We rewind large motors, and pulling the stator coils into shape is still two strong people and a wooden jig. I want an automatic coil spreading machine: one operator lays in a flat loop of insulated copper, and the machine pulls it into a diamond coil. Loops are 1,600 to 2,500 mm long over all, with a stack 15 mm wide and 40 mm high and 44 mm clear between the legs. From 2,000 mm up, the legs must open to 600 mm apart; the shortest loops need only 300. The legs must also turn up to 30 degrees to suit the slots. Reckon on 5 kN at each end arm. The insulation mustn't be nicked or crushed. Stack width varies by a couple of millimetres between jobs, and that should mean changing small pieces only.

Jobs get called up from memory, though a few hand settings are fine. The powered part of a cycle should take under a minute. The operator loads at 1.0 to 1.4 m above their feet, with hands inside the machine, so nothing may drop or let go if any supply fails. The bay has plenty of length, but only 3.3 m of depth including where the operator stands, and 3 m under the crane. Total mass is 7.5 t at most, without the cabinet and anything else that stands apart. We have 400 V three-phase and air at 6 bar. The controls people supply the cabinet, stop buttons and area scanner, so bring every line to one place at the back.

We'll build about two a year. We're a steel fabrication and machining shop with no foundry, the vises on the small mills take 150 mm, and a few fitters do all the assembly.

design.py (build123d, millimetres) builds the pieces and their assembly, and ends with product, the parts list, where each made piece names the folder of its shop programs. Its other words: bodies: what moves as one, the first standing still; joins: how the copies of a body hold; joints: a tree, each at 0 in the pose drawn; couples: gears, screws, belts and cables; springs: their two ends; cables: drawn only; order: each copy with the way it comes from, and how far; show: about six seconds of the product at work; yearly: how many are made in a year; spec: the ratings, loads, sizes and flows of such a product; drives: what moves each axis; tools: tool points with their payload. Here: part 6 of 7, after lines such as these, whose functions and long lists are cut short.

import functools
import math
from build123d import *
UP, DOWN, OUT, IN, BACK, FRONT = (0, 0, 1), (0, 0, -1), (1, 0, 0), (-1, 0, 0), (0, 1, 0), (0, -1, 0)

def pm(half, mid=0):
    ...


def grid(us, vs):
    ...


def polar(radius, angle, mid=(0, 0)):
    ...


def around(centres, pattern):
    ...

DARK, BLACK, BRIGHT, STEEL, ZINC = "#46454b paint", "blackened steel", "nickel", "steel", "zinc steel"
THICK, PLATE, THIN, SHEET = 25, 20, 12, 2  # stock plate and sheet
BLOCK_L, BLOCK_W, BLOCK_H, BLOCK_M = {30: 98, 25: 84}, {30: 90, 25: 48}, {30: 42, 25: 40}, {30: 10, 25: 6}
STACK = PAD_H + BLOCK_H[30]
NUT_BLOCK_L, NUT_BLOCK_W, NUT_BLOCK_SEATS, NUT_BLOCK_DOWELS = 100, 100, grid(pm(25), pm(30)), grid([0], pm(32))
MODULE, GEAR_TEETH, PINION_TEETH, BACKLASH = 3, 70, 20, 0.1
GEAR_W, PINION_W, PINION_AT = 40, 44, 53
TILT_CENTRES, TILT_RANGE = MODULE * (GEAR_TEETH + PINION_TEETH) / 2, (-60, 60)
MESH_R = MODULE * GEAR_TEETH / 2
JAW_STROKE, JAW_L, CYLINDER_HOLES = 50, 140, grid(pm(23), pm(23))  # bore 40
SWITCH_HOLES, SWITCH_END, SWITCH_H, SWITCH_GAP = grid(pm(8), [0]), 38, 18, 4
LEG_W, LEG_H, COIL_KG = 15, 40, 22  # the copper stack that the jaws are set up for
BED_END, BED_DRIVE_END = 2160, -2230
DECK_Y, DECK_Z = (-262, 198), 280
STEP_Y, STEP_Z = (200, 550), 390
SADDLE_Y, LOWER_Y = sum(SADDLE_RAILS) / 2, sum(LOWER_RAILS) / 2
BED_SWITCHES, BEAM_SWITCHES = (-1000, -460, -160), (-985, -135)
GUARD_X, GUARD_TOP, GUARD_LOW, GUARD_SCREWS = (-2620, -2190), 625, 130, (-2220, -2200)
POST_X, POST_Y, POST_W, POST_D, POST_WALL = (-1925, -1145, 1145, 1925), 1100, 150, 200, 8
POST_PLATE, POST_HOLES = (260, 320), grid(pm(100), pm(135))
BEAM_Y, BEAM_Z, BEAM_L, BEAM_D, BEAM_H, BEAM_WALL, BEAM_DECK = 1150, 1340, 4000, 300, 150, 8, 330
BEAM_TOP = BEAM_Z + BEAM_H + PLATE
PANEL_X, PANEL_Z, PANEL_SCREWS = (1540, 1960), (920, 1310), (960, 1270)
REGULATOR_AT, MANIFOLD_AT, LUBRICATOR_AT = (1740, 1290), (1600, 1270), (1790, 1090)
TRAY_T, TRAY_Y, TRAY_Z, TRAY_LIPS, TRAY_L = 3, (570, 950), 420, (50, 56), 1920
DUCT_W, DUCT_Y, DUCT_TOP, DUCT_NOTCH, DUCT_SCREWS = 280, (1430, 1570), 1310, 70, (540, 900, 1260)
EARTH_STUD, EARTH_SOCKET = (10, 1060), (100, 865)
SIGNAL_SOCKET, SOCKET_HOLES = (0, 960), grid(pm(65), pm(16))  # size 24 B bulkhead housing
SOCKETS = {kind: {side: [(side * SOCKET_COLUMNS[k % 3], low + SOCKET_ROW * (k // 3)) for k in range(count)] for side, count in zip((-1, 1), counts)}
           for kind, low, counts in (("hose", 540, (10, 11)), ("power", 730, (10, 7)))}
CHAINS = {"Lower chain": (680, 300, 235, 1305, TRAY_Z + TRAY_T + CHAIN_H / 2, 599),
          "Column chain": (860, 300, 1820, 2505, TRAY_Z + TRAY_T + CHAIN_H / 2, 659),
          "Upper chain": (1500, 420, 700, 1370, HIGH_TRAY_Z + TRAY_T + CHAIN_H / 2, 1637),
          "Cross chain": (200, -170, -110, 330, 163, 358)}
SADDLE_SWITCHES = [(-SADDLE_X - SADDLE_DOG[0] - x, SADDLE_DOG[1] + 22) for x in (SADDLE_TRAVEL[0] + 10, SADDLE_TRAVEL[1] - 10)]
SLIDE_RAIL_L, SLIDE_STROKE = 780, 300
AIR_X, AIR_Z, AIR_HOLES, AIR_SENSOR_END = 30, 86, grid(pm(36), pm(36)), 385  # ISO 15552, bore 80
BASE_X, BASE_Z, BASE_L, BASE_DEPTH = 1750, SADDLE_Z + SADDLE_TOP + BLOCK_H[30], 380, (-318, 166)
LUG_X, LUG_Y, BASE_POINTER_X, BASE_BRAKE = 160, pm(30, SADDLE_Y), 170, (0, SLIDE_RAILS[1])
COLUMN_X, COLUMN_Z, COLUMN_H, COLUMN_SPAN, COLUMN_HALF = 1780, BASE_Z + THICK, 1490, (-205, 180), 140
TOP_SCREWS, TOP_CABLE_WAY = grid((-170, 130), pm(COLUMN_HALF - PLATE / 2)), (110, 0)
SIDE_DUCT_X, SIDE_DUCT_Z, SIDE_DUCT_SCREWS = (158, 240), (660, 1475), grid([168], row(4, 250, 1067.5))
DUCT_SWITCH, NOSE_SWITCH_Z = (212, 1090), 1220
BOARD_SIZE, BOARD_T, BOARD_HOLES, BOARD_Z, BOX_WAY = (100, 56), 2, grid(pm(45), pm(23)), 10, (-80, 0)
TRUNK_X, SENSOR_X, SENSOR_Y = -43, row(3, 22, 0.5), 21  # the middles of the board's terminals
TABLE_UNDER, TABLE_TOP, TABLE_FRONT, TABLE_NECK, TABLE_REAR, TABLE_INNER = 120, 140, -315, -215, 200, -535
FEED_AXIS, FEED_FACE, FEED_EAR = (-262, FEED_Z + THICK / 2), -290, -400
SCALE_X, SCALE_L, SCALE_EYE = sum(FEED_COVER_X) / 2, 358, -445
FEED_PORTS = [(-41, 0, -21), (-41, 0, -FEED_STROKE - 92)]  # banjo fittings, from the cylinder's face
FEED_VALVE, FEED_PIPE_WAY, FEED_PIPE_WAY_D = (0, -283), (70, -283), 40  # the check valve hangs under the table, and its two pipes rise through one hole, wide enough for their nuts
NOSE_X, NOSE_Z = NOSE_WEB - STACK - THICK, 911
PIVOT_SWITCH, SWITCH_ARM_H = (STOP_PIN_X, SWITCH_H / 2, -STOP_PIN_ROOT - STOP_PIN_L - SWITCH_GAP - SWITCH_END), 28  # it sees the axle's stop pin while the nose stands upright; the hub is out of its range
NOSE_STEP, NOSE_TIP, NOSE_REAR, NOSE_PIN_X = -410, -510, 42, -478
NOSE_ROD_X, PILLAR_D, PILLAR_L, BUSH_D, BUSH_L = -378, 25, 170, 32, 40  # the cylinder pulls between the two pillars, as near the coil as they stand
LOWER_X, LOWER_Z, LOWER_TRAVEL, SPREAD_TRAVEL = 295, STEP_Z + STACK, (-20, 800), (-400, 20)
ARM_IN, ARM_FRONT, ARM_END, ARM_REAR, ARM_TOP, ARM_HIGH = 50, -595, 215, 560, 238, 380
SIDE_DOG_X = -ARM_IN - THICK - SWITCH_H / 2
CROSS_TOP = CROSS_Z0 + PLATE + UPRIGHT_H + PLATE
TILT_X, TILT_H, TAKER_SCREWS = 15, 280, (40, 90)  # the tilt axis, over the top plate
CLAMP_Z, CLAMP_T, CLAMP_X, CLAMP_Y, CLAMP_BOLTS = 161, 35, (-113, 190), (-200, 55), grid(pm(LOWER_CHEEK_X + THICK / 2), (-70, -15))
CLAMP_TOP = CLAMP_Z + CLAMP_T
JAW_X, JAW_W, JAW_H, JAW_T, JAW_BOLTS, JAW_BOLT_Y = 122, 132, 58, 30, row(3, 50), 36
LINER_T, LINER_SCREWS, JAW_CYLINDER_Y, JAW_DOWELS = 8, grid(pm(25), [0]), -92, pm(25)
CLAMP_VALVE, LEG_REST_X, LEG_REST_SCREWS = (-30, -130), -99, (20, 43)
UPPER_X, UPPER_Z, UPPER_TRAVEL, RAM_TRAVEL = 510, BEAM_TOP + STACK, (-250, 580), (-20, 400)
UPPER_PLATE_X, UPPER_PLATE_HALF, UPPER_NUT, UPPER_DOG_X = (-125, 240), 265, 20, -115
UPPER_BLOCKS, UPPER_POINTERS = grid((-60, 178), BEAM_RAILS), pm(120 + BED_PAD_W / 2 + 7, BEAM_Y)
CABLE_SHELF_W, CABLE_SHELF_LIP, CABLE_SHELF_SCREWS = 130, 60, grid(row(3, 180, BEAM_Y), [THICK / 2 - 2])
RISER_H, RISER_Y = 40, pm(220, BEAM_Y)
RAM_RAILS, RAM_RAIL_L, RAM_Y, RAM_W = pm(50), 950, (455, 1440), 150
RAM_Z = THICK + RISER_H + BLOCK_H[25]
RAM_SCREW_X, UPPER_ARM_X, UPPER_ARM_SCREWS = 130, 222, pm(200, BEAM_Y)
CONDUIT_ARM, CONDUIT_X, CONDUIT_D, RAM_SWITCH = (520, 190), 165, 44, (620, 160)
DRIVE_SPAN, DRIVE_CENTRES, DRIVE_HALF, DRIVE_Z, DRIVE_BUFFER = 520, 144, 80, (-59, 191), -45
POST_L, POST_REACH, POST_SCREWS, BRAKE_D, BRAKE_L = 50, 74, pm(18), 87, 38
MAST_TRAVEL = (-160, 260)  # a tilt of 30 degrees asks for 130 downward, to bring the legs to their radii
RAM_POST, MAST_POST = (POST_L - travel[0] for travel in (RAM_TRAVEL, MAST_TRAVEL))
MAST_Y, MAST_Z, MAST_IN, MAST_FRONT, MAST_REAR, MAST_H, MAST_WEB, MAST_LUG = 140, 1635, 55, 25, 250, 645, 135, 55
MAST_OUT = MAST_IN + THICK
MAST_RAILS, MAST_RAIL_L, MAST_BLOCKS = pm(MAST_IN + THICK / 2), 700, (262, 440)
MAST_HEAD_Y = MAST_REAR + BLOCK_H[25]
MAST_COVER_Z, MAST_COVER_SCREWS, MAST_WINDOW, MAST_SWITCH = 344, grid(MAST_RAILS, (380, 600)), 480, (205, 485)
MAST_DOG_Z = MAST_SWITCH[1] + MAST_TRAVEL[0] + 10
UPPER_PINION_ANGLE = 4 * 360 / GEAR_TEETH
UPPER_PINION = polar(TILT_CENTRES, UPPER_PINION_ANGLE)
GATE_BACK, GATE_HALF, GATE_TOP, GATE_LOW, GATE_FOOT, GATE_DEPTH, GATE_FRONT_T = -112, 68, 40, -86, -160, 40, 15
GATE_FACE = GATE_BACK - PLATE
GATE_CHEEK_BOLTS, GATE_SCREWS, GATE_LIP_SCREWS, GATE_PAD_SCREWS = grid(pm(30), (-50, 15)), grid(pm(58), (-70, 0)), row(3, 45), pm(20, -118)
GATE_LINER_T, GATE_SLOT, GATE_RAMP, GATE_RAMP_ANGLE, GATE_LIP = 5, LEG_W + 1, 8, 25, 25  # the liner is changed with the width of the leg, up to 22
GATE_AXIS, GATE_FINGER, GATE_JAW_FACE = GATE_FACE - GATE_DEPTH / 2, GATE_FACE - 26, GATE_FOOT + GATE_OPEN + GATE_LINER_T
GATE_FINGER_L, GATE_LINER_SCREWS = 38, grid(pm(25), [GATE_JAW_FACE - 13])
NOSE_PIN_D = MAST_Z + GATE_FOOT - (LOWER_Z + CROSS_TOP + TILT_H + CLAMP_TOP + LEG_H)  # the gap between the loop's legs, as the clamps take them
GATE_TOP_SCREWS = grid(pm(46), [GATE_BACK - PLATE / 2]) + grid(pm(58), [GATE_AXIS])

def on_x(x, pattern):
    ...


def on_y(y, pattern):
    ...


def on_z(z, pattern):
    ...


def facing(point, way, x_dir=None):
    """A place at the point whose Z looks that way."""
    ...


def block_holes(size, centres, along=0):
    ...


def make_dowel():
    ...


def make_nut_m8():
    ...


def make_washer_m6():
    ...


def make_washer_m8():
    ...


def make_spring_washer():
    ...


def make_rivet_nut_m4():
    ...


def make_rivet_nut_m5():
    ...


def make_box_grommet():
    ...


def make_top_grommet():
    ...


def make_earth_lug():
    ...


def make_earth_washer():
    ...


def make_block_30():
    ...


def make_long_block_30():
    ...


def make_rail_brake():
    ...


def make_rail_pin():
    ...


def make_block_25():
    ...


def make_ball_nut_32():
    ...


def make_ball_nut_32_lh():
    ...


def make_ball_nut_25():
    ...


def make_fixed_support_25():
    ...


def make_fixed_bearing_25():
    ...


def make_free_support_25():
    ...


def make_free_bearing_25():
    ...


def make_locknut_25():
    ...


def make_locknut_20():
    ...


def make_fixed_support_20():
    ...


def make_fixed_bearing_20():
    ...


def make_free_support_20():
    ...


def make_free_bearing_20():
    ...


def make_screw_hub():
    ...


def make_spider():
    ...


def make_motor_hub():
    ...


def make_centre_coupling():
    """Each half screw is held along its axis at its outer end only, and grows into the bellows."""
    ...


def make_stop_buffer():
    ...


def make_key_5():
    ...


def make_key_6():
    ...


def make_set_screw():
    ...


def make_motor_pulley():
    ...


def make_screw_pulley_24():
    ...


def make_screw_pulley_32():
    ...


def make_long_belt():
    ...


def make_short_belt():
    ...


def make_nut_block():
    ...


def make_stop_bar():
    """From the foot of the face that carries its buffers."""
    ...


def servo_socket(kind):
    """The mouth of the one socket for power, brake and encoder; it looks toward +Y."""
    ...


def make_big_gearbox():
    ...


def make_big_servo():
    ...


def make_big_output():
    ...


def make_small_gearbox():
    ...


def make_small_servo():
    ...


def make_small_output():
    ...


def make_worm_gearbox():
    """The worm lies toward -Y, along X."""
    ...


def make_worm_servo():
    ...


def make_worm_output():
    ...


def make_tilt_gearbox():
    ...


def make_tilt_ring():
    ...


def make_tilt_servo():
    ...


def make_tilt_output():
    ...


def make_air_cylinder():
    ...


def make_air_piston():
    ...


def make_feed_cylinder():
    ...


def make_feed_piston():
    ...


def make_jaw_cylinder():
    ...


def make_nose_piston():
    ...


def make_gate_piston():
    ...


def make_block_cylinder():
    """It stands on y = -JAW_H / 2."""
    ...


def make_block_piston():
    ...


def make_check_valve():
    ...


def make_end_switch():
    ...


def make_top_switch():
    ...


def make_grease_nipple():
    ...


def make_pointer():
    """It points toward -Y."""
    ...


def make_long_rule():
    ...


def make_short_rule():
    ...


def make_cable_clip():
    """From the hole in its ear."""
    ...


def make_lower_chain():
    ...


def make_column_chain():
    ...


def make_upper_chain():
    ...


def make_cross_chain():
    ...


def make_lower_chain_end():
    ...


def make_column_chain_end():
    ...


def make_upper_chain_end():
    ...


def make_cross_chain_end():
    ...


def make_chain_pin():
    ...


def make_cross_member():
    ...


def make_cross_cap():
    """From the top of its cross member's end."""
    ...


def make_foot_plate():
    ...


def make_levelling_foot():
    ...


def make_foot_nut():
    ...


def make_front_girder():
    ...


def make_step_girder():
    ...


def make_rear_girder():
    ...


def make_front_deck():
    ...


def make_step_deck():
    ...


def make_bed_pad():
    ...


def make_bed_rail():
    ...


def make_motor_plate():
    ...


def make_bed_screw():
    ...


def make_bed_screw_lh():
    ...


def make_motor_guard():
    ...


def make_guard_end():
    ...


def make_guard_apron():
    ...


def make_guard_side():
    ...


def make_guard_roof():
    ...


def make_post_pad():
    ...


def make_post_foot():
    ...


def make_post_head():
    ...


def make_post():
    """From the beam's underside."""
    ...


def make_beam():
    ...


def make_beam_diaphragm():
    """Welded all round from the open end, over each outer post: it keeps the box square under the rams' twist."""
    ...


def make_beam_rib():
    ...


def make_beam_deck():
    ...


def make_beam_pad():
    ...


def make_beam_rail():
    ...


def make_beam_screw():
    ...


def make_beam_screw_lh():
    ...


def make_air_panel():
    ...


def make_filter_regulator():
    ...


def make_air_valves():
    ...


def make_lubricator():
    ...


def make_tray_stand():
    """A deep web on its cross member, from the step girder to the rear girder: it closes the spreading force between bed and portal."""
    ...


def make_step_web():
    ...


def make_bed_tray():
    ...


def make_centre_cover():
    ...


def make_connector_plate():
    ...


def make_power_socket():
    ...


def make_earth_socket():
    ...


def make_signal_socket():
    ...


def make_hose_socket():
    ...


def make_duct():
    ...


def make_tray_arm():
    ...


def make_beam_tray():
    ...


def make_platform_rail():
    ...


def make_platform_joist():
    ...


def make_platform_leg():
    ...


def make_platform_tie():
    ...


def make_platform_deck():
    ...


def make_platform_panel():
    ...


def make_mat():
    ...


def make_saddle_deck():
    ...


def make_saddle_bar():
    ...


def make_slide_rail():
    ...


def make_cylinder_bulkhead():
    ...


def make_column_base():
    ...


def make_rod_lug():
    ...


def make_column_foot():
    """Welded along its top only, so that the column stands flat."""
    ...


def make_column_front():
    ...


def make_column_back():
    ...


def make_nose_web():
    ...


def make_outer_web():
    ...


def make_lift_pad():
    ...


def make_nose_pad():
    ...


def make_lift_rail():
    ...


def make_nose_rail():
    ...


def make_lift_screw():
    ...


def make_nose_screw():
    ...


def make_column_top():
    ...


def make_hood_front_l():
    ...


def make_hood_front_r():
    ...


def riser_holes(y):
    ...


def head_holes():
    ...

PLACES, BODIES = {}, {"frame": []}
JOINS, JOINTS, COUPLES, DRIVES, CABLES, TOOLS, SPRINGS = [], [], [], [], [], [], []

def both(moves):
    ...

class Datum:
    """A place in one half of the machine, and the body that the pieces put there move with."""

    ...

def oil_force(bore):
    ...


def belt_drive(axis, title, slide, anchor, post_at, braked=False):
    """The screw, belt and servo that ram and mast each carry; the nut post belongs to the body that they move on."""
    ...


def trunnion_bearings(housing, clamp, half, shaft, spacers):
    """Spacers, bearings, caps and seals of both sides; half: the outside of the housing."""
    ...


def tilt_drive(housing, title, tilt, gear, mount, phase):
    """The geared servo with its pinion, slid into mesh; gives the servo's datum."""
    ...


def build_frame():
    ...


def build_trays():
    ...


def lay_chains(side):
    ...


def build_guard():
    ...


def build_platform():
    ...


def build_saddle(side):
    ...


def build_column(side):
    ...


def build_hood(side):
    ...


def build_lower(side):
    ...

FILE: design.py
def build_upper(side):
    half = Datum(side=side)
    carriage = half.at((UPPER_X, 0, UPPER_Z), half.named("upper carriage"))
    spread, lift, tilt = (half.named(f"upper {axis}") for axis in ("spread", "lift", "tilt"))
    ram = carriage.joint(spread, "slide", BACK, RAM_TRAVEL, half.named("ram"))
    carriage.aside()
    deck = carriage.put("Upper carriage")
    if side < 0:
        carriage.dog("upper travel", (UPPER_DOG_X, BEAM_Y - BEAM_DECK / 2 - SWITCH_H / 2, 0), DOWN, STACK + PLATE / 2 - SWITCH_END - SWITCH_GAP)
    risers = carriage.puts("Riser", [(0, y, THICK) for y in RISER_Y])
    carriage.puts("Block 25", [facing(p, DOWN, BACK) for p in on_z(RAM_Z, grid(RAM_RAILS, RISER_Y))])
    carriage.screws(6, 65, on_z(7, [hole for y in RISER_Y for hole in riser_holes(y)[0]]), DOWN)
    carriage.put("Upper chain arm", (UPPER_ARM_X, 0, 0))
    carriage.screws(6, 35, on_z(0, grid([UPPER_ARM_X], UPPER_ARM_SCREWS)), DOWN)
    carriage.pointer(facing((UPPER_PLATE_X[0], UPPER_POINTERS[0], THICK / 2), IN, FRONT))
    carriage.put("Cable shelf", come=OUT)
    carriage.screws(6, 12, on_x(UPPER_PLATE_X[1] + TRAY_T, CABLE_SHELF_SCREWS), OUT, True, 160)
    carriage.bring(f"{carriage.body} set", UP)
    half.at((0, CHAINS["Upper chain"][0], 0), carriage.body).take_chain("Upper chain", 25, 30)
    carriage.screws(10, 30, on_z(THICK - 11, block_holes(30, UPPER_BLOCKS)), UP)
    carriage.screws(8, 25, on_z(THICK - 9, around([(UPPER_NUT, BEAM_Y)], NUT_BLOCK_SEATS)), UP)
    carriage.dowels(on_z(0, around([(UPPER_NUT, BEAM_Y)], NUT_BLOCK_DOWELS)), UP, deck)

    axis = ram.at(facing((RAM_SCREW_X, RAM_Y[1], THICK + RISER_H + POST_REACH), UP, FRONT))
    head = ram.at((0, MAST_Y, MAST_Z - UPPER_Z))
    ram.aside()
    sole = ram.put("Ram sole", (0, 0, RAM_Z))
    box = ram.put("Ram tube", (0, 0, RAM_Z + PLATE + RAM_W / 2), weld=[sole])
    plate = head.put("Ram head", (0, MAST_HEAD_Y, 0), FRONT, weld=[sole, box])
    ram.put("Ram gusset", (0, RAM_Y[0], RAM_Z + PLATE + RAM_W), weld=[box, plate])
    drive = axis.put("Drive plate", come=IN, weld=[box])
    ram.put("Drive gusset", (RAM_W / 2, RAM_Y[1], RAM_Z + PLATE + RAM_W / 2), OUT, weld=[box, drive])
    axis.put("End plate", (DRIVE_SPAN, 0, 0), BACK, weld=[box])
    conduit = ram.at((RAM_W / 2, *CONDUIT_ARM))
    conduit.put("Conduit arm", come=OUT, weld=[box])
    conduit.put("Conduit clamp", (CONDUIT_X, 0, 0), FRONT)
    conduit.screws(6, 30, on_y(-20, grid(pm(32, CONDUIT_X), [0])), FRONT)
    ram.rails("Ram rail", 25, RAM_RAIL_L, [facing((x, RAM_Y[1] - RAM_RAIL_L / 2 - 5, RAM_Z), DOWN, BACK) for x in RAM_RAILS])
    ends = {"carriage": carriage, "ram": ram, "ram servo": belt_drive(axis, "ram", spread, carriage.body, RAM_POST)}
    ends["ram switch"] = ram.switch(facing((-RAM_W / 2, *RAM_SWITCH), IN, BACK))
    ram.bring(f"{ram.body} set", BACK, 1000)
    carriage.screws(10, 80, on_z(0, riser_holes(RISER_Y[1])[1]), DOWN)
    carriage.dowels([(RAM_SCREW_X, RISER_Y[1], THICK + RISER_H)], DOWN, risers[1], 110)
    carriage.dog("upper spread", (SIDE_DOG_X, RISER_Y[0], THICK + RISER_H), UP, RAM_SWITCH[1] - SWITCH_END - SWITCH_GAP - THICK - RISER_H)
    head.dog("upper lift", (-MAST_OUT - SWITCH_H / 2, MAST_HEAD_Y, MAST_DOG_Z), FRONT, MAST_HEAD_Y - MAST_SWITCH[0] - SWITCH_END - SWITCH_GAP)
    blocks, post = head_holes()
    head.puts("Block 25", [facing(p, BACK, DOWN) for p in on_y(MAST_REAR, grid(MAST_RAILS, MAST_BLOCKS))], FRONT)
    head.screws(6, 25, on_y(MAST_HEAD_Y + THICK - 7, blocks), BACK)

    mast = ends["mast"] = head.joint(lift, "slide", UP, MAST_TRAVEL, half.named("mast"))
    clamp = ends["clamp"] = mast.joint(tilt, "hinge", OUT, TILT_RANGE, half.named("upper clamp"))
    axis = mast.at(facing((0, MAST_HEAD_Y - POST_REACH, MAST_H), FRONT, DOWN))
    mast.aside()
    web = mast.put("Mast web", (0, MAST_WEB, 0))
    end = axis.put("End plate", (DRIVE_SPAN, 0, 0), DOWN, weld=[web])
    sides = [mast.put("Mast side", (-MAST_OUT, 0, 0), IN, weld=[web, end]), mast.put("Mast motor side", (MAST_IN, 0, 0), OUT, weld=[web, end])]
    axis.put("Drive plate", come=IN, weld=[web, *sides])
    mast.put("Gear guard", come=FRONT, weld=sides)
    mast.put("Gear floor", come=DOWN, weld=sides)
    mast.rails("Mast rail", 25, MAST_RAIL_L, [facing((x, MAST_REAR, MAST_H - MAST_RAIL_L / 2), BACK, UP) for x in MAST_RAILS])
    ends["mast servo"] = belt_drive(axis, "mast", lift, ram.body, MAST_POST, braked=True)
    mast.put("Mast cover", (0, MAST_FRONT, 0), FRONT)
    mast.screws(4, 8, on_y(MAST_FRONT - SHEET, MAST_COVER_SCREWS), FRONT, True)
    mast.put("Grease nipple", facing((-MAST_OUT, *polar(MESH_R, UPPER_PINION_ANGLE)), IN), IN, 20)
    ends["mast switch"] = mast.switch(facing((-MAST_OUT, *MAST_SWITCH), IN, UP))
    gear = clamp.put("Tilt gear", facing((-GEAR_W / 2, 0, 0), OUT), FRONT, 250)
    cheeks = clamp.puts("Upper cheek", [(x, 0, 0) for x in (-GEAR_W / 2 - PLATE, GEAR_W / 2)], FRONT)
    shaft = clamp.put("Upper trunnion", come=OUT, travel=200, press=[gear, *cheeks])
    trunnion_bearings(mast, clamp, MAST_OUT, shaft, (1, 1))
    ends["tilt servo"] = tilt_drive(mast, "upper", tilt, gear, facing((MAST_OUT, *UPPER_PINION), IN), 180 / PINION_TEETH - UPPER_PINION_ANGLE)

    back = clamp.put("Gate back", come=FRONT)
    clamp.screws(10, 25, on_y(GATE_FACE + 11, GATE_CHEEK_BOLTS), FRONT)
    clamp.put("Gate lip", (0, 0, GATE_FOOT), FRONT)
    clamp.screws(8, 25, on_z(GATE_FOOT - THIN, grid(GATE_LIP_SCREWS, [GATE_BACK - PLATE / 2])), DOWN)
    clamp.puts("Gate guide", [(x, GATE_AXIS, 0) for x in pm(GATE_HALF - PLATE / 2)], FRONT)
    jaw = clamp.at((0, GATE_AXIS, 0)).joint(half.named("upper jaw"), "slide", DOWN, (0, JAW_STROKE))
    gate = clamp.at(body=jaw.body)
    gate.aside()
    gate.put("Gate jaw")
    gate.put("Gate liner", come=BACK, travel=40)
    gate.screws(4, 16, on_y(GATE_FACE - GATE_SLOT - 5, GATE_LINER_SCREWS), BACK)
    gate.bring(f"{jaw.body} set", FRONT)
    clamp.put("Gate front", (0, GATE_FACE - GATE_DEPTH, 0), FRONT)
    clamp.screws(8, 70, on_y(GATE_FACE - GATE_DEPTH - GATE_FRONT_T, GATE_SCREWS), FRONT)
    clamp.put("Gate top", (0, 0, GATE_TOP))
    clamp.screws(8, 25, on_z(GATE_TOP + THICK - 9, GATE_TOP_SCREWS), UP)
    mount = facing((0, GATE_AXIS, GATE_TOP + THICK), DOWN)
    cylinder = clamp.unit(["Jaw cylinder"], ["Gate piston"], jaw.body, mount, UP, 70)
    clamp.at(mount).screws(6, 60, on_z(-45, CYLINDER_HOLES), DOWN, travel=170)
    clamp.put("Gate pad", (GATE_HALF, GATE_FACE, sum(GATE_PAD_SCREWS) / 2), OUT)
    clamp.screws(6, 30, on_x(GATE_HALF + 20, grid([GATE_BACK - PLATE / 2], GATE_PAD_SCREWS)), OUT)
    mast.bring(f"{mast.body} set", UP, 720)
    head.screws(10, 40, on_y(MAST_HEAD_Y + THICK, post), BACK)
    head.dowels([(0, MAST_HEAD_Y, MAST_H - MAST_POST)], BACK, plate)
    clamp.drive(jaw.body, cylinder, oil_force(40), oil_force(40), 40, True)
    clamp.tool(back, (0, -MAST_Y, GATE_FOOT + LEG_H / 2))
    return ends


# ================================================================ cables and hoses
HOSE, SERVO_CABLE, SIGNAL_CABLE, SWITCH_LEAD = (14, "#b9ad8a rubber"), (12, "black rubber"), (7, "black rubber"), (5, "black rubber")
EARTH_WIRE, BRAKE_TUBE = (8, "#8fbf30 plastic"), (6, "#3aa0e8 plastic")
LOOP_CABLE, NOSE_HOSE, PIPE, AIR_TUBE = (16, "black rubber"), (12, "black rubber"), (10, STEEL), (10, "#3aa0e8 plastic")
SOCKET_BACK, FLOOR_RUN, PANEL_RUN = DUCT_Y[1] + THIN - 30, 150, (975, 400)
DROPS = {"hose": 1492, "power": 1472, "signal": 1456}  # where each kind of lead runs in the duct
free_sockets = {kind: {side: list(places) for side, places in halves.items()} for kind, halves in SOCKETS.items()}
# the hanging loops between ram and mast, from the ram, in each half
CABLE_LOOPS = {-1: [(255, 420, -470), (290, 320, -610), (365, 200, -480)], 1: [(415, 420, -420), (290, 320, -510), (130, 200, -420)]}
HOSE_LOOPS = {-1: [(-50, 340, -420), (70, 230, -600), (200, 110, -420)], 1: [(370, 340, -400), (190, 230, -650), (50, 110, -420)]}


def lead(kind, *legs):
    """A cable or hose along corners, given as (datum, points); a corner is rounded by its fourth number, or by five diameters."""
    d, finish = kind
    corners = [(datum.body, Vector(datum.point(p[:3])), p[3] if len(p) > 3 else 5 * d) for datum, points in legs for p in points]
    runs = [b[1] - a[1] for a, b in zip(corners, corners[1:])]
    room = [run.length * (0.3 if a[0] != b[0] else 0.5) for run, a, b in zip(runs, corners, corners[1:])]
    room[0], room[-1] = runs[0].length - 3, runs[-1].length - 3
    through = [(corners[0][0], corners[0][1], runs[0])]
    for k, (body, at, radius) in enumerate(corners[1:-1]):
        before, after, half = runs[k].normalized(), runs[k + 1].normalized(), math.radians(runs[k].get_angle(runs[k + 1]) / 2)
        cut = min(radius * math.tan(half), room[k], room[k + 1])
        crown = [(at + (after - before).normalized() * cut * math.tan(half / 2), before + after)] if half > 0.4 else []
        for spot, way in [(at - before * cut, before), *crown, (at + after * cut, after)]:
            if (spot - through[-1][1]).length > 2:
                through.append((body, spot, way))
    through.append((corners[-1][0], corners[-1][1], runs[-1]))
    CABLES.append({"d": d, "finish": finish, "through": [[body, [round(v, 1) for v in at], [round(v, 4) for v in way.normalized()]] for body, at, way in through]})


def beside(points, by, radius=None):
    """The same way for a neighbour in the bundle."""
    return [(*(Vector(p[:3]) + Vector(by)), *(p[3:] or [radius] * bool(radius))) for p in points]


def to_servo(servo, kind, reach=45):
    return servo, [tuple(servo_socket(kind) + Vector(BACK) * reach), tuple(servo_socket(kind))]


def to_switch(switch, way=1):
    return switch, [(45 * way, 22, 9), (14 * way, 22, 9)]


def from_socket(socket, side, x, z, aside=0):
    """From the next free socket of that half, which lies on the same side as x."""
    across, height = free_sockets[socket][side].pop(0) if socket in SOCKETS else (x, SIGNAL_SOCKET[1] + aside)
    across, y = math.copysign(across, x), DROPS[socket] + aside
    return [(across, SOCKET_BACK, height), (across, y, height), (x, y, z)]


def round_bend(name, lane, place=lambda x, across, z: (x, across, z)):
    """A lane, across and outward from the chain's middle, round its bend."""
    across, _, _, bend, low, high = CHAINS[name]
    radius = (high - low) / 2 + lane[1]
    return [(*place(bend + radius, across + lane[0], z), radius) for z in (low - lane[1], high + lane[1])]


def through_chain(side, socket, name, lane):
    """From the connector plate, along the duct and into a cable chain."""
    across, *_, low, _ = CHAINS[name]
    x, y, z = 30 + lane[0] / 2, across + lane[0], low - lane[1]
    if name == "Upper chain":
        way = from_socket(socket, side, x, DUCT_TOP + 55) + [(DUCT_W / 2 + 80, y, DUCT_TOP + 55), (DUCT_W / 2 + 80, y, z)]
    else:
        way = from_socket(socket, side, x, z, 7 if name == "Lower chain" else -5) + [(x, y, z)]
    return Datum(side=side), way + round_bend(name, lane)


def along_floor(socket, lane, end):
    """From the connector plate along the back of the bed."""
    x, y = math.copysign(12 + 14 * lane, end), DROPS[socket]
    return from_socket(socket, 1 if end > 0 else -1, x, FLOOR_RUN + 14 * lane) + [(end, y, FLOOR_RUN + 14 * lane)]

def wire_frame(ends):
    bed, outside = Datum(), GUARD_X[0] + 86
    for lane, (servo, y) in enumerate(zip(ends["motors"], (SADDLE_Y, LOWER_Y))):
        lead(SERVO_CABLE, (bed, along_floor("power", lane, outside) + [(outside, STEP_Y[1] + 200, 90), (outside, y, 90)]), to_servo(servo, "Big"))
    post, rear = POST_X[0] - POST_W / 2 - 90, POST_Y + POST_PLATE[1] / 2 + 20
    lead(SERVO_CABLE, (bed, along_floor("power", 2, post) + [(post, rear, 300), (post, rear, BEAM_Z - 20), (-2300, BEAM_Y, BEAM_Z)]), to_servo(ends["motors"][2], "Big", 60))
    for lane, (switch, x) in enumerate(zip(ends["bed switches"], BED_SWITCHES)):
        y, z, end = STEP_Y[0] - 9, STEP_Z - 12 - 5 * lane, BED_DRIVE_END - 40
        lead(SWITCH_LEAD, (bed, along_floor("signal", lane / 2, end) + [(end, STEP_Y[1] + 200, 100), (end, y, 100), (end, y, z), (x - 110, y, z)]), to_switch(switch, -1))
    for lane, (switch, (x, _)) in enumerate(zip(ends["saddle switches"], SADDLE_SWITCHES)):
        y, z, end = DECK_Y[1] - 40 - 6 * lane, DECK_Z + 4, BED_DRIVE_END - 55
        lead(SWITCH_LEAD, (bed, along_floor("signal", 1.5 + lane / 4, end) + [(end, STEP_Y[1] + 200, 100), (end, y, 100), (end, y, z), (x - 130, y, z)]), to_switch(switch))
    for lane, (switch, x) in enumerate(zip(ends["beam switches"], BEAM_SWITCHES)):
        y, z = BEAM_Y - BEAM_DECK / 2 - 9, BEAM_TOP - 15 - 5 * lane
        lead(SWITCH_LEAD, (bed, along_floor("signal", 2 + lane / 2, post - 15) + [(post - 15, rear, 300), (post - 15, rear, BEAM_Z), (post - 15, y, z), (x - 110, y, z)]), to_switch(switch, -1))
    (x, z), (across, height) = EARTH_STUD, EARTH_SOCKET
    lead(EARTH_WIRE, (bed, [(across, SOCKET_BACK, height), (across, SOCKET_BACK - 45, height), (across + 15, SOCKET_BACK - 45, z - 90), (across + 15, DUCT_Y[1] - 6, z), (x + 30, DUCT_Y[1] - 6, z)]))
    (y, z), face = PANEL_RUN, POST_Y - POST_D / 2 - 4
    up_to_panel = lambda socket, x: along_floor(socket, 0, x) + [(x, DROPS[socket], z), (x, y, z)]
    x, level = REGULATOR_AT[0], REGULATOR_AT[1] - 35
    lead(AIR_TUBE, (bed, up_to_panel("hose", x - 75) + [(x - 75, face - 30, level), (x - 27, face - 30, level)]))
    oiler = LUBRICATOR_AT[0], face - 30, LUBRICATOR_AT[1] - 20
    lead(AIR_TUBE, (bed, [(x + 27, face - 30, level), (x + 125, face - 30, level), (x + 125, *oiler[1:]), (oiler[0] + 28, *oiler[1:])]))
    x = MANIFOLD_AT[0]
    lead(AIR_TUBE, (bed, [(oiler[0] - 28, *oiler[1:]), (x + 40, *oiler[1:]), (x + 40, face - 19, MANIFOLD_AT[1] - 110), (x + 40, face - 19, MANIFOLD_AT[1] - 60)]))
    lead(SIGNAL_CABLE, (bed, up_to_panel("signal", x) + [(x, face - 19, MANIFOLD_AT[1] - 60)]))


def wire_column(side, saddle, ends):
    column, table, nose, box = ends["column"], ends["table"], ends["nose"], ends["box"]
    across, *_, high = CHAINS["Column chain"]
    rear, duct_low = COLUMN_HALF + 75, SIDE_DUCT_Z[0] - 30

    def off_chain(lane, to=rear):
        x, z = -45 - lane[0], high + lane[1] - COLUMN_Z
        return [(x, across + lane[0], z), (x, to, z)]

    def up_channel(lane, y):
        x, z = COLUMN_SPAN[1] + 30, high + lane[1] - COLUMN_Z
        return off_chain(lane, rear - 30) + [(x, rear - 30, z), (x, y, z)]

    for servo, lane, y in zip(ends["motors"], ((-36, 8), (-22, 8)), pm(10)):
        way = [(COLUMN_SPAN[1] + 30, y, 500), (TOP_CABLE_WAY[0], y, 800), (TOP_CABLE_WAY[0], y, COLUMN_H + PLATE - servo_socket("Big").Z)]
        lead(SERVO_CABLE, through_chain(side, "power", "Column chain", lane), (column, up_channel(lane, y) + way), to_servo(servo, "Big", 70))

    def into_box(k):
        """Through the grommet, to the terminal of the cabinet's cable or of a sensor."""
        (x, y), level = around([BOX_WAY], [(4, 0), (-1, 6 * side), (-5, 0), (-1, -6 * side)])[k], BOARD_Z + BOARD_T + 5
        way = [(x + 28, y - 60, -40), (x, y, -40)]
        if k == 0:
            return box, way + [(x, y, level, 23), (TRUNK_X - 4, 0, level)]
        over = level + 3 + 6 * k
        return box, way + [(x, y, over, 20), (SENSOR_X[k - 1] - 18, side * (SENSOR_Y + 14), over - 3, 20), (SENSOR_X[k - 1], side * (SENSOR_Y + 5), level)]

    lead(SIGNAL_CABLE, through_chain(side, "signal", "Column chain", (-10, 8)), (column, up_channel((-10, 8), -80)), into_box(0))
    under_duct = [(COLUMN_SPAN[1] + 20, -90, duct_low - 20)]
    nose_switch, duct_switch = ends["switches"]
    back = COLUMN_HALF + 8
    lead(SWITCH_LEAD, reverse(to_switch(nose_switch)), (column, [(COLUMN_SPAN[0] - 9, back + 6, NOSE_SWITCH_Z - 75), (-150, back, NOSE_SWITCH_Z - 140), (140, back, duct_low), (COLUMN_SPAN[1] + 20, back, duct_low - 20)] + under_duct), into_box(1))
    front = -COLUMN_HALF - 11
    lead(SWITCH_LEAD, reverse(to_switch(duct_switch, -1)), (column, [(DUCT_SWITCH[0] - 20, front, DUCT_SWITCH[1] - 90), (DUCT_SWITCH[0] - 20, front, duct_low - 20)] + under_duct), into_box(2))

    # the former feed: a loop round the column's outer end, and a second that hangs from the table; the hoses end at the check valve, and pipes go on to the cylinder
    outer_loop = [(60, rear, 0, 90), (250, rear - 15, 0, 120), (400, 40, 10, 120), (390, 0, 250, 120), (242, -110, 300), (242, -110, duct_low - 20)]
    table_loop = [(255, -250, duct_low - 60, 70), (255, -265, 250, 200), (380, -290, 90, 200), (450, -300, 290, 200)]
    (valve_x, valve_y), rise = FEED_VALVE, FEED_PIPE_WAY[0]
    for lane, k, (x, _, z) in zip(((-34, -8), (-18, -8)), (1, -1), FEED_PORTS):
        port, pipe_y, port_y, level = valve_x - 14 * k, valve_y + 12 * k, FEED_AXIS[0] + x, FEED_AXIS[1] + 10 * k + 10
        lead(HOSE, through_chain(side, "hose", "Column chain", lane), (column, off_chain(lane, rear + 150) + beside(outer_loop + table_loop[:1], (8 * k, 0, 8 * k)) + [(255 + 8 * k, valve_y, 80 - 10 * k, 90)]),
             (table, [(port, valve_y, -130 - 10 * k, 90), (port, valve_y, TABLE_UNDER - 106)]))
        lead(PIPE, (table, [(valve_x + 43, pipe_y, TABLE_UNDER - 40), (rise, pipe_y, TABLE_UNDER - 40), (rise, pipe_y, level), (30, port_y, level),
                            (FEED_FACE - z + 90, port_y, level), (FEED_FACE - z + 50, port_y, FEED_AXIS[1]), (FEED_FACE - z + 10, port_y, FEED_AXIS[1])]))
    lead(SWITCH_LEAD, (ends["scale"], [(SCALE_L / 2 - 20, 0, 15), (SCALE_L / 2 + 130, 0, 15, 120)]), (column, beside(table_loop[::-1], (0, 18, 0)) + [(255, -135, duct_low - 70), (COLUMN_SPAN[1] + 30, -120, duct_low - 60)]), into_box(3))

    # the nose jaw: up the column's back, and a loop behind the table
    nose_way = [(-340, rear + 30, 150), (-300, rear, 5), (-130, rear - 30, 5), (-115, rear - 45, 680), (-220, rear, 690), (-225, rear + 20, 400, 90), (-340, rear + 10, 400, 90)]
    for lane, k, port in (((-2, -8), -1, 30), ((13, -8), 1, 115)):
        port, drop = (NOSE_ROD_X + 32, NOSE_REAR + port), (NOSE_ROD_X + 85, NOSE_REAR + port)
        lead(NOSE_HOSE, through_chain(side, "hose", "Column chain", lane), (column, off_chain(lane, rear + 150) + beside(nose_way, (7 * k, 7 * k, 0))), (nose, [(*drop, -140, 300), (*drop, 0, 45), (*port, 0)]))
    lane, x, under = (13, 8), PIVOT_SWITCH[0] + 80, PIVOT_SWITCH[2] - 30
    lead(SWITCH_LEAD, through_chain(side, "signal", "Column chain", lane), (column, off_chain(lane, rear + 150) + beside(nose_way, (-14, 14, 0))),
         (ends["nose slide"], [(x, rear, under), (x, 0, under), (x, 0, PIVOT_SWITCH[2] + 22)]), to_switch(ends["pivot switch"]))

    # the column slide: air from the valves on the panel
    (y, z), low = PANEL_RUN, CHAINS["Column chain"][4]
    air_loop = [(300, rear - 30, 150), (330, 0, 270, 90), (400, 0, 120, 120), (300, rear - 15, -25, 120), (-150, rear - 15, -15), (-180, rear - 25, 80, 120)]
    for lane, k, port in (((27, -8), -1, 30 - SLIDE_STROKE - 128), ((38, -8), 1, -30)):
        outlet, x = (MANIFOLD_AT[0] + 24 * side + 6 * k, POST_Y - POST_D / 2 - 56), side * (110 + 6 * k)
        feed = [(*outlet, MANIFOLD_AT[1] - 85), (*outlet, PANEL_Z[0] + 100), (outlet[0], y, PANEL_Z[0] - 100), (outlet[0], y, z + 6 * k), (x, y, z + 6 * k), (x, across + lane[0], low - lane[1])]
        entry, flank, level = AIR_X - SLIDE_STROKE - 98, SADDLE_Y + 47, AIR_Z - 10 - 10 * k
        drop = [(entry + 90, flank + 90 + 6 * k, AIR_Z + 120, 200), *[(x, flank + 90 + 6 * k, level) for x in sorted({entry, AIR_X + port})], (AIR_X + port, flank, level)]
        lead(AIR_TUBE, (Datum(), feed), (Datum(side=side), round_bend("Column chain", lane)), (column, off_chain(lane, rear + 40) + beside(air_loop, (0, 6 * k, 0))), (saddle, drop))
    lane, outlet, x = (24, 8), (MANIFOLD_AT[0] + 24 * side, POST_Y - POST_D / 2 - 68), side * 128
    feed = [(*outlet, MANIFOLD_AT[1] - 85), (*outlet, PANEL_Z[0] + 100), (outlet[0], y - 12, PANEL_Z[0] - 100), (outlet[0], y - 12, z + 18), (x, y - 12, z + 18), (x, across + lane[0], low - lane[1])]
    port = BASE_X - COLUMN_X, BASE_BRAKE[1] + BLOCK_W[30] / 2, -THICK - 8
    lead(BRAKE_TUBE, (Datum(), feed), (Datum(side=side), round_bend("Column chain", lane)), (column, off_chain(lane, rear + 5) + [(port[0], rear + 5, port[2]), port]))
    lane, beyond, front = (4, 8), AIR_X - SLIDE_STROKE - 155, SADDLE_Y - 53
    lead(SWITCH_LEAD, through_chain(side, "signal", "Column chain", lane), (column, off_chain(lane, rear + 40) + beside(air_loop, (0, 15, 0))),
         (saddle, [(entry + 90, flank + 105, AIR_Z + 120, 200), (beyond, flank + 90, AIR_Z), (beyond, front, AIR_Z), (AIR_X - AIR_SENSOR_END, front, AIR_Z)]))


def reverse(leg):
    return leg[0], leg[1][::-1]


def wire_lower(side, ends):
    arm, slide, housing, clamp = ends["arm"], ends["slide"], ends["housing"], ends["clamp"]
    across, *_, high = CHAINS["Lower chain"]
    middle, *_, cross_low, cross_high = CHAINS["Cross chain"]

    def off_chain(lane):
        return [(-135 - lane[0] / 2, across + lane[0], high + lane[1] - LOWER_Z)]

    def round_arm(lane, x):
        y, z = ARM_REAR + 15, 75 + lane[0]
        return [(off_chain(lane)[0][0], y, z), (x, y, z)]

    lane = (-36, 8)
    lead(SERVO_CABLE, through_chain(side, "power", "Lower chain", lane), (arm, off_chain(lane) + round_arm(lane, 142) + [(142, 120, 50), (142, 0, 12)]), to_servo(ends["worm servo"], "Worm"))
    inner = [(-105, 400, 110), (-105, -200, 110, 90), (-150, -200, 260, 90)]
    lane = (-22, 8)
    lead(SERVO_CABLE, through_chain(side, "power", "Lower chain", lane), (arm, off_chain(lane) + inner), to_servo(ends["tilt servo"], "Tilt", 110))
    lane = (-36, -8)
    lead(SWITCH_LEAD, through_chain(side, "signal", "Lower chain", lane), (arm, off_chain(lane) + [(-110, 400, 110), (-84, 200, 150)]), to_switch(ends["arm switch"], -1))
    lane = (-28, -8)
    lead(SWITCH_LEAD, through_chain(side, "signal", "Lower chain", lane), (arm, off_chain(lane) + beside(inner, (-12, 0, 0))), (housing, [(-170, -80, -190, 200), (-175, -140, -20, 60)]), to_switch(ends["housing switch"]))

    # two hoses work the jaw through its check valve, and two gauge lines take its pressures to the power unit's switches
    valve, top = Vector(*CLAMP_VALVE, CLAMP_TOP), CLAMP_TOP + 106
    ports = [(valve.X + x, valve.Y, top) for x in pm(14)] + [(JAW_X + x, JAW_CYLINDER_Y - 45, CLAMP_TOP + 96) for x in pm(12)]
    for k, (x, y, z) in enumerate(ports):
        lane, u = (-12 + 16 * k, -8), -24 + 16 * k
        way = off_chain(lane) + round_arm(lane, middle + u) + [(middle + u, 400, 75 + lane[0]), (middle + u, 260, cross_low)] + round_bend("Cross chain", (u, 0), lambda x, across, z: (across, -x, z))
        rise, out = cross_high - CROSS_TOP, middle + u
        sag = [(out, 175, rise), (out, 175, rise + 100), (out + 40, 40, rise + 95), (out + 85, -150, rise + 5, 70), (130 + u / 2, -235, 210, 400)]
        lead(HOSE, through_chain(side, "hose", "Lower chain", lane), (arm, way), (slide, sag), (clamp, [(x + 25, CLAMP_Y[0] - 35, top + 55), (x, y, top + 55), (x, y, z)]))
    for y in pm(12, valve.Y):
        lead(PIPE, (clamp, [(valve.X + 43, y, valve.Z + 40), (JAW_X - JAW_W / 2, y, valve.Z + 40)]))


def wire_upper(side, ends):
    carriage, ram, mast, clamp = ends["carriage"], ends["ram"], ends["mast"], ends["clamp"]
    across, *_, high = CHAINS["Upper chain"]
    clamp_x, (clamp_y, clamp_z) = RAM_W / 2 + CONDUIT_X, CONDUIT_ARM

    def off_chain(socket, lane):
        x, y, z = UPPER_ARM_X + 26, across + lane[0], 185 + lane[0] * 0.8
        return through_chain(side, socket, "Upper chain", lane), (carriage, [(x, y, high + lane[1] - UPPER_Z, 50), (x, y, z, 50), (x, BEAM_Y + 100, z, 600)])

    def hanging(shift):
        return ram, beside([(clamp_x, clamp_y + 120, clamp_z, 600), (clamp_x, clamp_y - 120, clamp_z, 52)], shift) + beside(CABLE_LOOPS[side], shift, 400)

    outside = MAST_OUT + 25
    rise = [(185, 20, -140, 300), (outside, -10, 80, 300)]
    lead(LOOP_CABLE, *off_chain("power", (-36, -7)), hanging((-11, 0, -5)), (mast, [(185, 50, -190, 200)]), to_servo(ends["tilt servo"], "Tilt", 70))
    lead(LOOP_CABLE, *off_chain("power", (-19, -7)), hanging((11, 0, -5)), (mast, rise + [(outside + 10, -20, 550), (0, -60, 550)]), to_servo(ends["mast servo"], "Small", 74))
    lead(SIGNAL_CABLE, *off_chain("signal", (-6, -8)), hanging((0, 0, 10)), (mast, beside(rise, (0, -14, 0)) + [(outside, -30, 420), (outside - 50, -70, 420), (60, -70, 260, 90), (-outside, -30, 260, 110), (-outside + 14, MAST_SWITCH[0] + 22, MAST_SWITCH[1] - 110, 90)]), to_switch(ends["mast switch"], -1))
    brake = MAST_HEAD_Y - POST_REACH, MAST_H - DRIVE_SPAN - PLATE - 12 - BRAKE_L
    lead(SWITCH_LEAD, *off_chain("signal", (-14, 8)), hanging((-9, 0, 12)), (mast, [(185, 130, -200, 200), (32, brake[0], -130, 60), (32, *brake)]))
    over = RAM_Z + PLATE + RAM_W + 30
    lead(SWITCH_LEAD, *off_chain("signal", (-4, 2)), (ram, [(clamp_x - 30, 840, clamp_z + 30), (RAM_W / 2, 760, over), (-RAM_W / 2 - 40, 740, over)]), to_switch(ends["ram switch"]))
    lead(SERVO_CABLE, *off_chain("power", (6, 0)), (ram, [(clamp_x + 20, 950, over), (RAM_SCREW_X + 40, 1050, over + 110)]), to_servo(ends["ram servo"], "Small", 70))
    front, top = GATE_AXIS - 32, GATE_TOP + THICK
    for lane, k, port in (((22, 0), -1, 25), ((37, 0), 1, JAW_L - 15)):
        arch = [(158 + 8 * k, front, top + port + 40, 200), (85, front - 40, top + port + 125, 200), (0, front - 60, top + port), (0, front, top + port)]
        lead(HOSE, *off_chain("hose", lane), (ram, beside([(clamp_x - 30, 700, 110), (clamp_x - 30, 520, 100, 90)], (8 * k, 0, 0)) + beside(HOSE_LOOPS[side], (0, 0, 16 * k), 400)), (mast, [(158 + 8 * k, -110, -95, 400)]), (clamp, arch))


# ================================================================ the cycle, for a loop of 2,100 mm
SET_UP = {"left saddle travel": -120, "left lower travel": 160, "left upper travel": 100}
SLOT_ANGLE, HALF_SPAN, NOSE_RISE, FORMER_RISE, GATE_BACK_OFF = 30, 255, 110, 170, 30


def formed(share, back_off=0):
    """The axes' values with the coil spread so far: both end arms keep their length, and the legs the step between their radii.
    back_off: the open gates have moved so far rearward and a tenth of it downward, along their own tilt.
    """
    sin, cos = (function(math.radians(SLOT_ANGLE * share)) for function in (math.sin, math.cos))
    step, lever, reach, drop = NOSE_PIN_D + LEG_H, CLAMP_TOP + LEG_H / 2, MAST_Y, -GATE_FOOT - LEG_H / 2
    arm = COLUMN_X + NOSE_X + NOSE_TIP + SET_UP["left saddle travel"] - (LOWER_X + SET_UP["left lower travel"] + TILT_X + JAW_X + JAW_W / 2)
    front, rise, low = HALF_SPAN * share, NOSE_RISE * share, LOWER_Z + CROSS_TOP + TILT_H + lever * cos
    run = math.sqrt(arm ** 2 - front ** 2 - rise ** 2)
    rear, high = math.sqrt(arm ** 2 - run ** 2 - (rise + step - step * cos) ** 2), low + step * cos
    values = {"lower tilt": SLOT_ANGLE * share, "upper tilt": -SLOT_ANGLE * share, "lower spread": lever * sin - front, "column slide": run - arm,
              "nose lift": low + step / 2 + rise - COLUMN_Z - NOSE_Z,
              "upper spread": rear - reach + reach * cos + drop * sin + back_off * (cos - sin / 10),
              "upper lift": high - MAST_Z - reach * sin + drop * cos - back_off * (sin + cos / 10)}
    return both({joint: round(value, 1) for joint, value in values.items()})


def lay_out():
    wire_frame(build_frame())
    build_platform()
    build_trays()
    for side in (-1, 1):
        lay_chains(side)
    for side in (-1, 1):
        wire_column(side, build_saddle(side), build_column(side))
        build_hood(side)
        wire_lower(side, build_lower(side))
        wire_upper(side, build_upper(side))
    build_guard()


if __name__ == "__main__":
    lay_out()
    assembly = Compound(children=[
        *[at * make_dowel() for at in PLACES["Dowel"]],  # Dowel
        *[at * make_nut_m8() for at in PLACES["Nut M8"]],  # Nut M8
        *[at * make_washer_m6() for at in PLACES["Washer M6"]],  # Washer M6
        *[at * make_washer_m8() for at in PLACES["Washer M8"]],  # Washer M8
        *[at * make_spring_washer() for at in PLACES["Spring washer"]],  # Spring washer
        *[at * make_rivet_nut_m4() for at in PLACES["Rivet nut M4"]],  # Rivet nut M4
        *[at * make_rivet_nut_m5() for at in PLACES["Rivet nut M5"]],  # Rivet nut M5
        *[at * make_box_grommet() for at in PLACES["Box grommet"]],  # Box grommet
        *[at * make_top_grommet() for at in PLACES["Top grommet"]],  # Top grommet
        *[at * make_earth_lug() for at in PLACES["Earth lug"]],  # Earth lug
        *[at * make_earth_washer() for at in PLACES["Earth washer"]],  # Earth washer
        *[at * make_block_30() for at in PLACES["Block 30"]],  # Block 30
        *[at * make_long_block_30() for at in PLACES["Long block 30"]],  # Long block 30
        *[at * make_rail_brake() for at in PLACES["Rail brake"]],  # Rail brake
        *[at * make_rail_pin() for at in PLACES["Rail pin"]],  # Rail pin
        *[at * make_block_25() for at in PLACES["Block 25"]],  # Block 25
        *[at * make_ball_nut_32() for at in PLACES["Ball nut 32"]],  # Ball nut 32
        *[at * make_ball_nut_32_lh() for at in PLACES["Ball nut 32 LH"]],  # Ball nut 32 LH
        *[at * make_ball_nut_25() for at in PLACES["Ball nut 25"]],  # Ball nut 25
        *[at * make_fixed_support_25() for at in PLACES["Fixed support 25"]],  # Fixed support 25
        *[at * make_fixed_bearing_25() for at in PLACES["Fixed bearing 25"]],  # Fixed bearing 25
        *[at * make_free_support_25() for at in PLACES["Free support 25"]],  # Free support 25
        *[at * make_free_bearing_25() for at in PLACES["Free bearing 25"]],  # Free bearing 25
        *[at * make_locknut_25() for at in PLACES["Locknut 25"]],  # Locknut 25
        *[at * make_locknut_20() for at in PLACES["Locknut 20"]],  # Locknut 20
        *[at * make_fixed_support_20() for at in PLACES["Fixed support 20"]],  # Fixed support 20
        *[at * make_fixed_bearing_20() for at in PLACES["Fixed bearing 20"]],  # Fixed bearing 20
        *[at * make_free_support_20() for at in PLACES["Free support 20"]],  # Free support 20
        *[at * make_free_bearing_20() for at in PLACES["Free bearing 20"]],  # Free bearing 20
        *[at * make_screw_hub() for at in PLACES["Screw hub"]],  # Screw hub
        *[at * make_spider() for at in PLACES["Spider"]],  # Spider
        *[at * make_motor_hub() for at in PLACES["Motor hub"]],  # Motor hub
        *[at * make_centre_coupling() for at in PLACES["Centre coupling"]],  # Centre coupling
        *[at * make_stop_buffer() for at in PLACES["Stop buffer"]],  # Stop buffer
        *[at * make_key_5() for at in PLACES["Key 5"]],  # Key 5
        *[at * make_key_6() for at in PLACES["Key 6"]],  # Key 6
        *[at * make_set_screw() for at in PLACES["Set screw"]],  # Set screw
        *[at * make_motor_pulley() for at in PLACES["Motor pulley"]],  # Motor pulley
        *[at * make_screw_pulley_24() for at in PLACES["Screw pulley 24"]],  # Screw pulley 24
        *[at * make_screw_pulley_32() for at in PLACES["Screw pulley 32"]],  # Screw pulley 32
        *[at * make_long_belt() for at in PLACES["Long belt"]],  # Long belt
        *[at * make_short_belt() for at in PLACES["Short belt"]],  # Short belt
        *[at * make_nut_block() for at in PLACES["Nut block"]],  # Nut block
        *[at * make_stop_bar() for at in PLACES["Stop bar"]],  # Stop bar
        *[at * make_big_gearbox() for at in PLACES["Big gearbox"]],  # Big gearbox
        *[at * make_big_servo() for at in PLACES["Big servo"]],  # Big servo
        *[at * make_big_output() for at in PLACES["Big output"]],  # Big output
        *[at * make_small_gearbox() for at in PLACES["Small gearbox"]],  # Small gearbox
        *[at * make_small_servo() for at in PLACES["Small servo"]],  # Small servo
        *[at * make_small_output() for at in PLACES["Small output"]],  # Small output
        *[at * make_worm_gearbox() for at in PLACES["Worm gearbox"]],  # Worm gearbox
        *[at * make_worm_servo() for at in PLACES["Worm servo"]],  # Worm servo
        *[at * make_worm_output() for at in PLACES["Worm output"]],  # Worm output
        *[at * make_tilt_gearbox() for at in PLACES["Tilt gearbox"]],  # Tilt gearbox
        *[at * make_tilt_ring() for at in PLACES["Tilt ring"]],  # Tilt ring
        *[at * make_tilt_servo() for at in PLACES["Tilt servo"]],  # Tilt servo
        *[at * make_tilt_output() for at in PLACES["Tilt output"]],  # Tilt output
        *[at * make_air_cylinder() for at in PLACES["Air cylinder"]],  # Air cylinder
        *[at * make_air_piston() for at in PLACES["Air piston"]],  # Air piston
        *[at * make_feed_cylinder() for at in PLACES["Feed cylinder"]],  # Feed cylinder
        *[at * make_feed_piston() for at in PLACES["Feed piston"]],  # Feed piston
        *[at * make_jaw_cylinder() for at in PLACES["Jaw cylinder"]],  # Jaw cylinder
        *[at * make_nose_piston() for at in PLACES["Nose piston"]],  # Nose piston
        *[at * make_gate_piston() for at in PLACES["Gate piston"]],  # Gate piston
        *[at * make_block_cylinder() for at in PLACES["Block cylinder"]],  # Block cylinder
        *[at * make_block_piston() for at in PLACES["Block piston"]],  # Block piston
        *[at * make_check_valve() for at in PLACES["Check valve"]],  # Check valve
        *[at * make_end_switch() for at in PLACES["End switch"]],  # End switch
        *[at * make_top_switch() for at in PLACES["Top switch"]],  # Top switch
        *[at * make_grease_nipple() for at in PLACES["Grease nipple"]],  # Grease nipple
        *[at * make_pointer() for at in PLACES["Pointer"]],  # Pointer
        *[at * make_long_rule() for at in PLACES["Long rule"]],  # Long rule
        *[at * make_short_rule() for at in PLACES["Short rule"]],  # Short rule
        *[at * make_cable_clip() for at in PLACES["Cable clip"]],  # Cable clip
        *[at * make_lower_chain() for at in PLACES["Lower chain"]],  # Lower chain
        *[at * make_column_chain() for at in PLACES["Column chain"]],  # Column chain
        *[at * make_upper_chain() for at in PLACES["Upper chain"]],  # Upper chain
        *[at * make_cross_chain() for at in PLACES["Cross chain"]],  # Cross chain
        *[at * make_lower_chain_end() for at in PLACES["Lower chain end"]],  # Lower chain end
        *[at * make_column_chain_end() for at in PLACES["Column chain end"]],  # Column chain end
        *[at * make_upper_chain_end() for at in PLACES["Upper chain end"]],  # Upper chain end
        *[at * make_cross_chain_end() for at in PLACES["Cross chain end"]],  # Cross chain end
        *[at * make_chain_pin() for at in PLACES["Chain pin"]],  # Chain pin
        *[at * make_cross_member() for at in PLACES["Cross member"]],  # Cross member
        *[at * make_cross_cap() for at in PLACES["Cross cap"]],  # Cross cap
        *[at * make_foot_plate() for at in PLACES["Foot plate"]],  # Foot plate
        *[at * make_levelling_foot() for at in PLACES["Levelling foot"]],  # Levelling foot
        *[at * make_foot_nut() for at in PLACES["Foot nut"]],  # Foot nut
        *[at * make_front_girder() for at in PLACES["Front girder"]],  # Front girder
        *[at * make_step_girder() for at in PLACES["Step girder"]],  # Step girder
        *[at * make_rear_girder() for at in PLACES["Rear girder"]],  # Rear girder
        *[at * make_front_deck() for at in PLACES["Front deck"]],  # Front deck
        *[at * make_step_deck() for at in PLACES["Step deck"]],  # Step deck
        *[at * make_bed_pad() for at in PLACES["Bed pad"]],  # Bed pad
        *[at * make_bed_rail() for at in PLACES["Bed rail"]],  # Bed rail
        *[at * make_motor_plate() for at in PLACES["Motor plate"]],  # Motor plate
        *[at * make_bed_screw() for at in PLACES["Bed screw"]],  # Bed screw
        *[at * make_bed_screw_lh() for at in PLACES["Bed screw LH"]],  # Bed screw LH
        *[at * make_motor_guard() for at in PLACES["Motor guard"]],  # Motor guard
        *[at * make_guard_end() for at in PLACES["Guard end"]],  # Guard end
        *[at * make_guard_apron() for at in PLACES["Guard apron"]],  # Guard apron
        *[at * make_guard_side() for at in PLACES["Guard side"]],  # Guard side
        *[at * make_guard_roof() for at in PLACES["Guard roof"]],  # Guard roof
        *[at * make_post_pad() for at in PLACES["Post pad"]],  # Post pad
        *[at * make_post_foot() for at in PLACES["Post foot"]],  # Post foot
        *[at * make_post_head() for at in PLACES["Post head"]],  # Post head
        *[at * make_post() for at in PLACES["Post"]],  # Post
        *[at * make_beam() for at in PLACES["Beam"]],  # Beam
        *[at * make_beam_diaphragm() for at in PLACES["Beam diaphragm"]],  # Beam diaphragm
        *[at * make_beam_rib() for at in PLACES["Beam rib"]],  # Beam rib
        *[at * make_beam_deck() for at in PLACES["Beam deck"]],  # Beam deck
        *[at * make_beam_pad() for at in PLACES["Beam pad"]],  # Beam pad
        *[at * make_beam_rail() for at in PLACES["Beam rail"]],  # Beam rail
        *[at * make_beam_screw() for at in PLACES["Beam screw"]],  # Beam screw
        *[at * make_beam_screw_lh() for at in PLACES["Beam screw LH"]],  # Beam screw LH
        *[at * make_air_panel() for at in PLACES["Air panel"]],  # Air panel
        *[at * make_filter_regulator() for at in PLACES["Filter regulator"]],  # Filter regulator
        *[at * make_air_valves() for at in PLACES["Air valves"]],  # Air valves
        *[at * make_lubricator() for at in PLACES["Lubricator"]],  # Lubricator
        *[at * make_tray_stand() for at in PLACES["Tray stand"]],  # Tray stand
        *[at * make_step_web() for at in PLACES["Step web"]],  # Step web
        *[at * make_bed_tray() for at in PLACES["Bed tray"]],  # Bed tray
        *[at * make_centre_cover() for at in PLACES["Centre cover"]],  # Centre cover
        *[at * make_connector_plate() for at in PLACES["Connector plate"]],  # Connector plate
        *[at * make_power_socket() for at in PLACES["Power socket"]],  # Power socket
        *[at * make_earth_socket() for at in PLACES["Earth socket"]],  # Earth socket
        *[at * make_signal_socket() for at in PLACES["Signal socket"]],  # Signal socket
        *[at * make_hose_socket() for at in PLACES["Hose socket"]],  # Hose socket
        *[at * make_duct() for at in PLACES["Duct"]],  # Duct
        *[at * make_tray_arm() for at in PLACES["Tray arm"]],  # Tray arm
        *[at * make_beam_tray() for at in PLACES["Beam tray"]],  # Beam tray
        *[at * make_platform_rail() for at in PLACES["Platform rail"]],  # Platform rail
        *[at * make_platform_joist() for at in PLACES["Platform joist"]],  # Platform joist
        *[at * make_platform_leg() for at in PLACES["Platform leg"]],  # Platform leg
        *[at * make_platform_tie() for at in PLACES["Platform tie"]],  # Platform tie
        *[at * make_platform_deck() for at in PLACES["Platform deck"]],  # Platform deck
        *[at * make_platform_panel() for at in PLACES["Platform panel"]],  # Platform panel
        *[at * make_mat() for at in PLACES["Mat"]],  # Mat
        *[at * make_saddle_deck() for at in PLACES["Saddle deck"]],  # Saddle deck
        *[at * make_saddle_bar() for at in PLACES["Saddle bar"]],  # Saddle bar
        *[at * make_slide_rail() for at in PLACES["Slide rail"]],  # Slide rail
        *[at * make_cylinder_bulkhead() for at in PLACES["Cylinder bulkhead"]],  # Cylinder bulkhead
        *[at * make_column_base() for at in PLACES["Column base"]],  # Column base
        *[at * make_rod_lug() for at in PLACES["Rod lug"]],  # Rod lug
        *[at * make_column_foot() for at in PLACES["Column foot"]],  # Column foot
        *[at * make_column_front() for at in PLACES["Column front"]],  # Column front
        *[at * make_column_back() for at in PLACES["Column back"]],  # Column back
        *[at * make_nose_web() for at in PLACES["Nose web"]],  # Nose web
        *[at * make_outer_web() for at in PLACES["Outer web"]],  # Outer web
        *[at * make_lift_pad() for at in PLACES["Lift pad"]],  # Lift pad
        *[at * make_nose_pad() for at in PLACES["Nose pad"]],  # Nose pad
        *[at * make_lift_rail() for at in PLACES["Lift rail"]],  # Lift rail
        *[at * make_nose_rail() for at in PLACES["Nose rail"]],  # Nose rail
        *[at * make_lift_screw() for at in PLACES["Lift screw"]],  # Lift screw
        *[at * make_nose_screw() for at in PLACES["Nose screw"]],  # Nose screw
        *[at * make_column_top() for at in PLACES["Column top"]],  # Column top
        *[at * make_hood_front_l() for at in PLACES["Hood front L"]],  # Hood front L
        *[at * make_hood_front_r() for at in PLACES["Hood front R"]],  # Hood front R
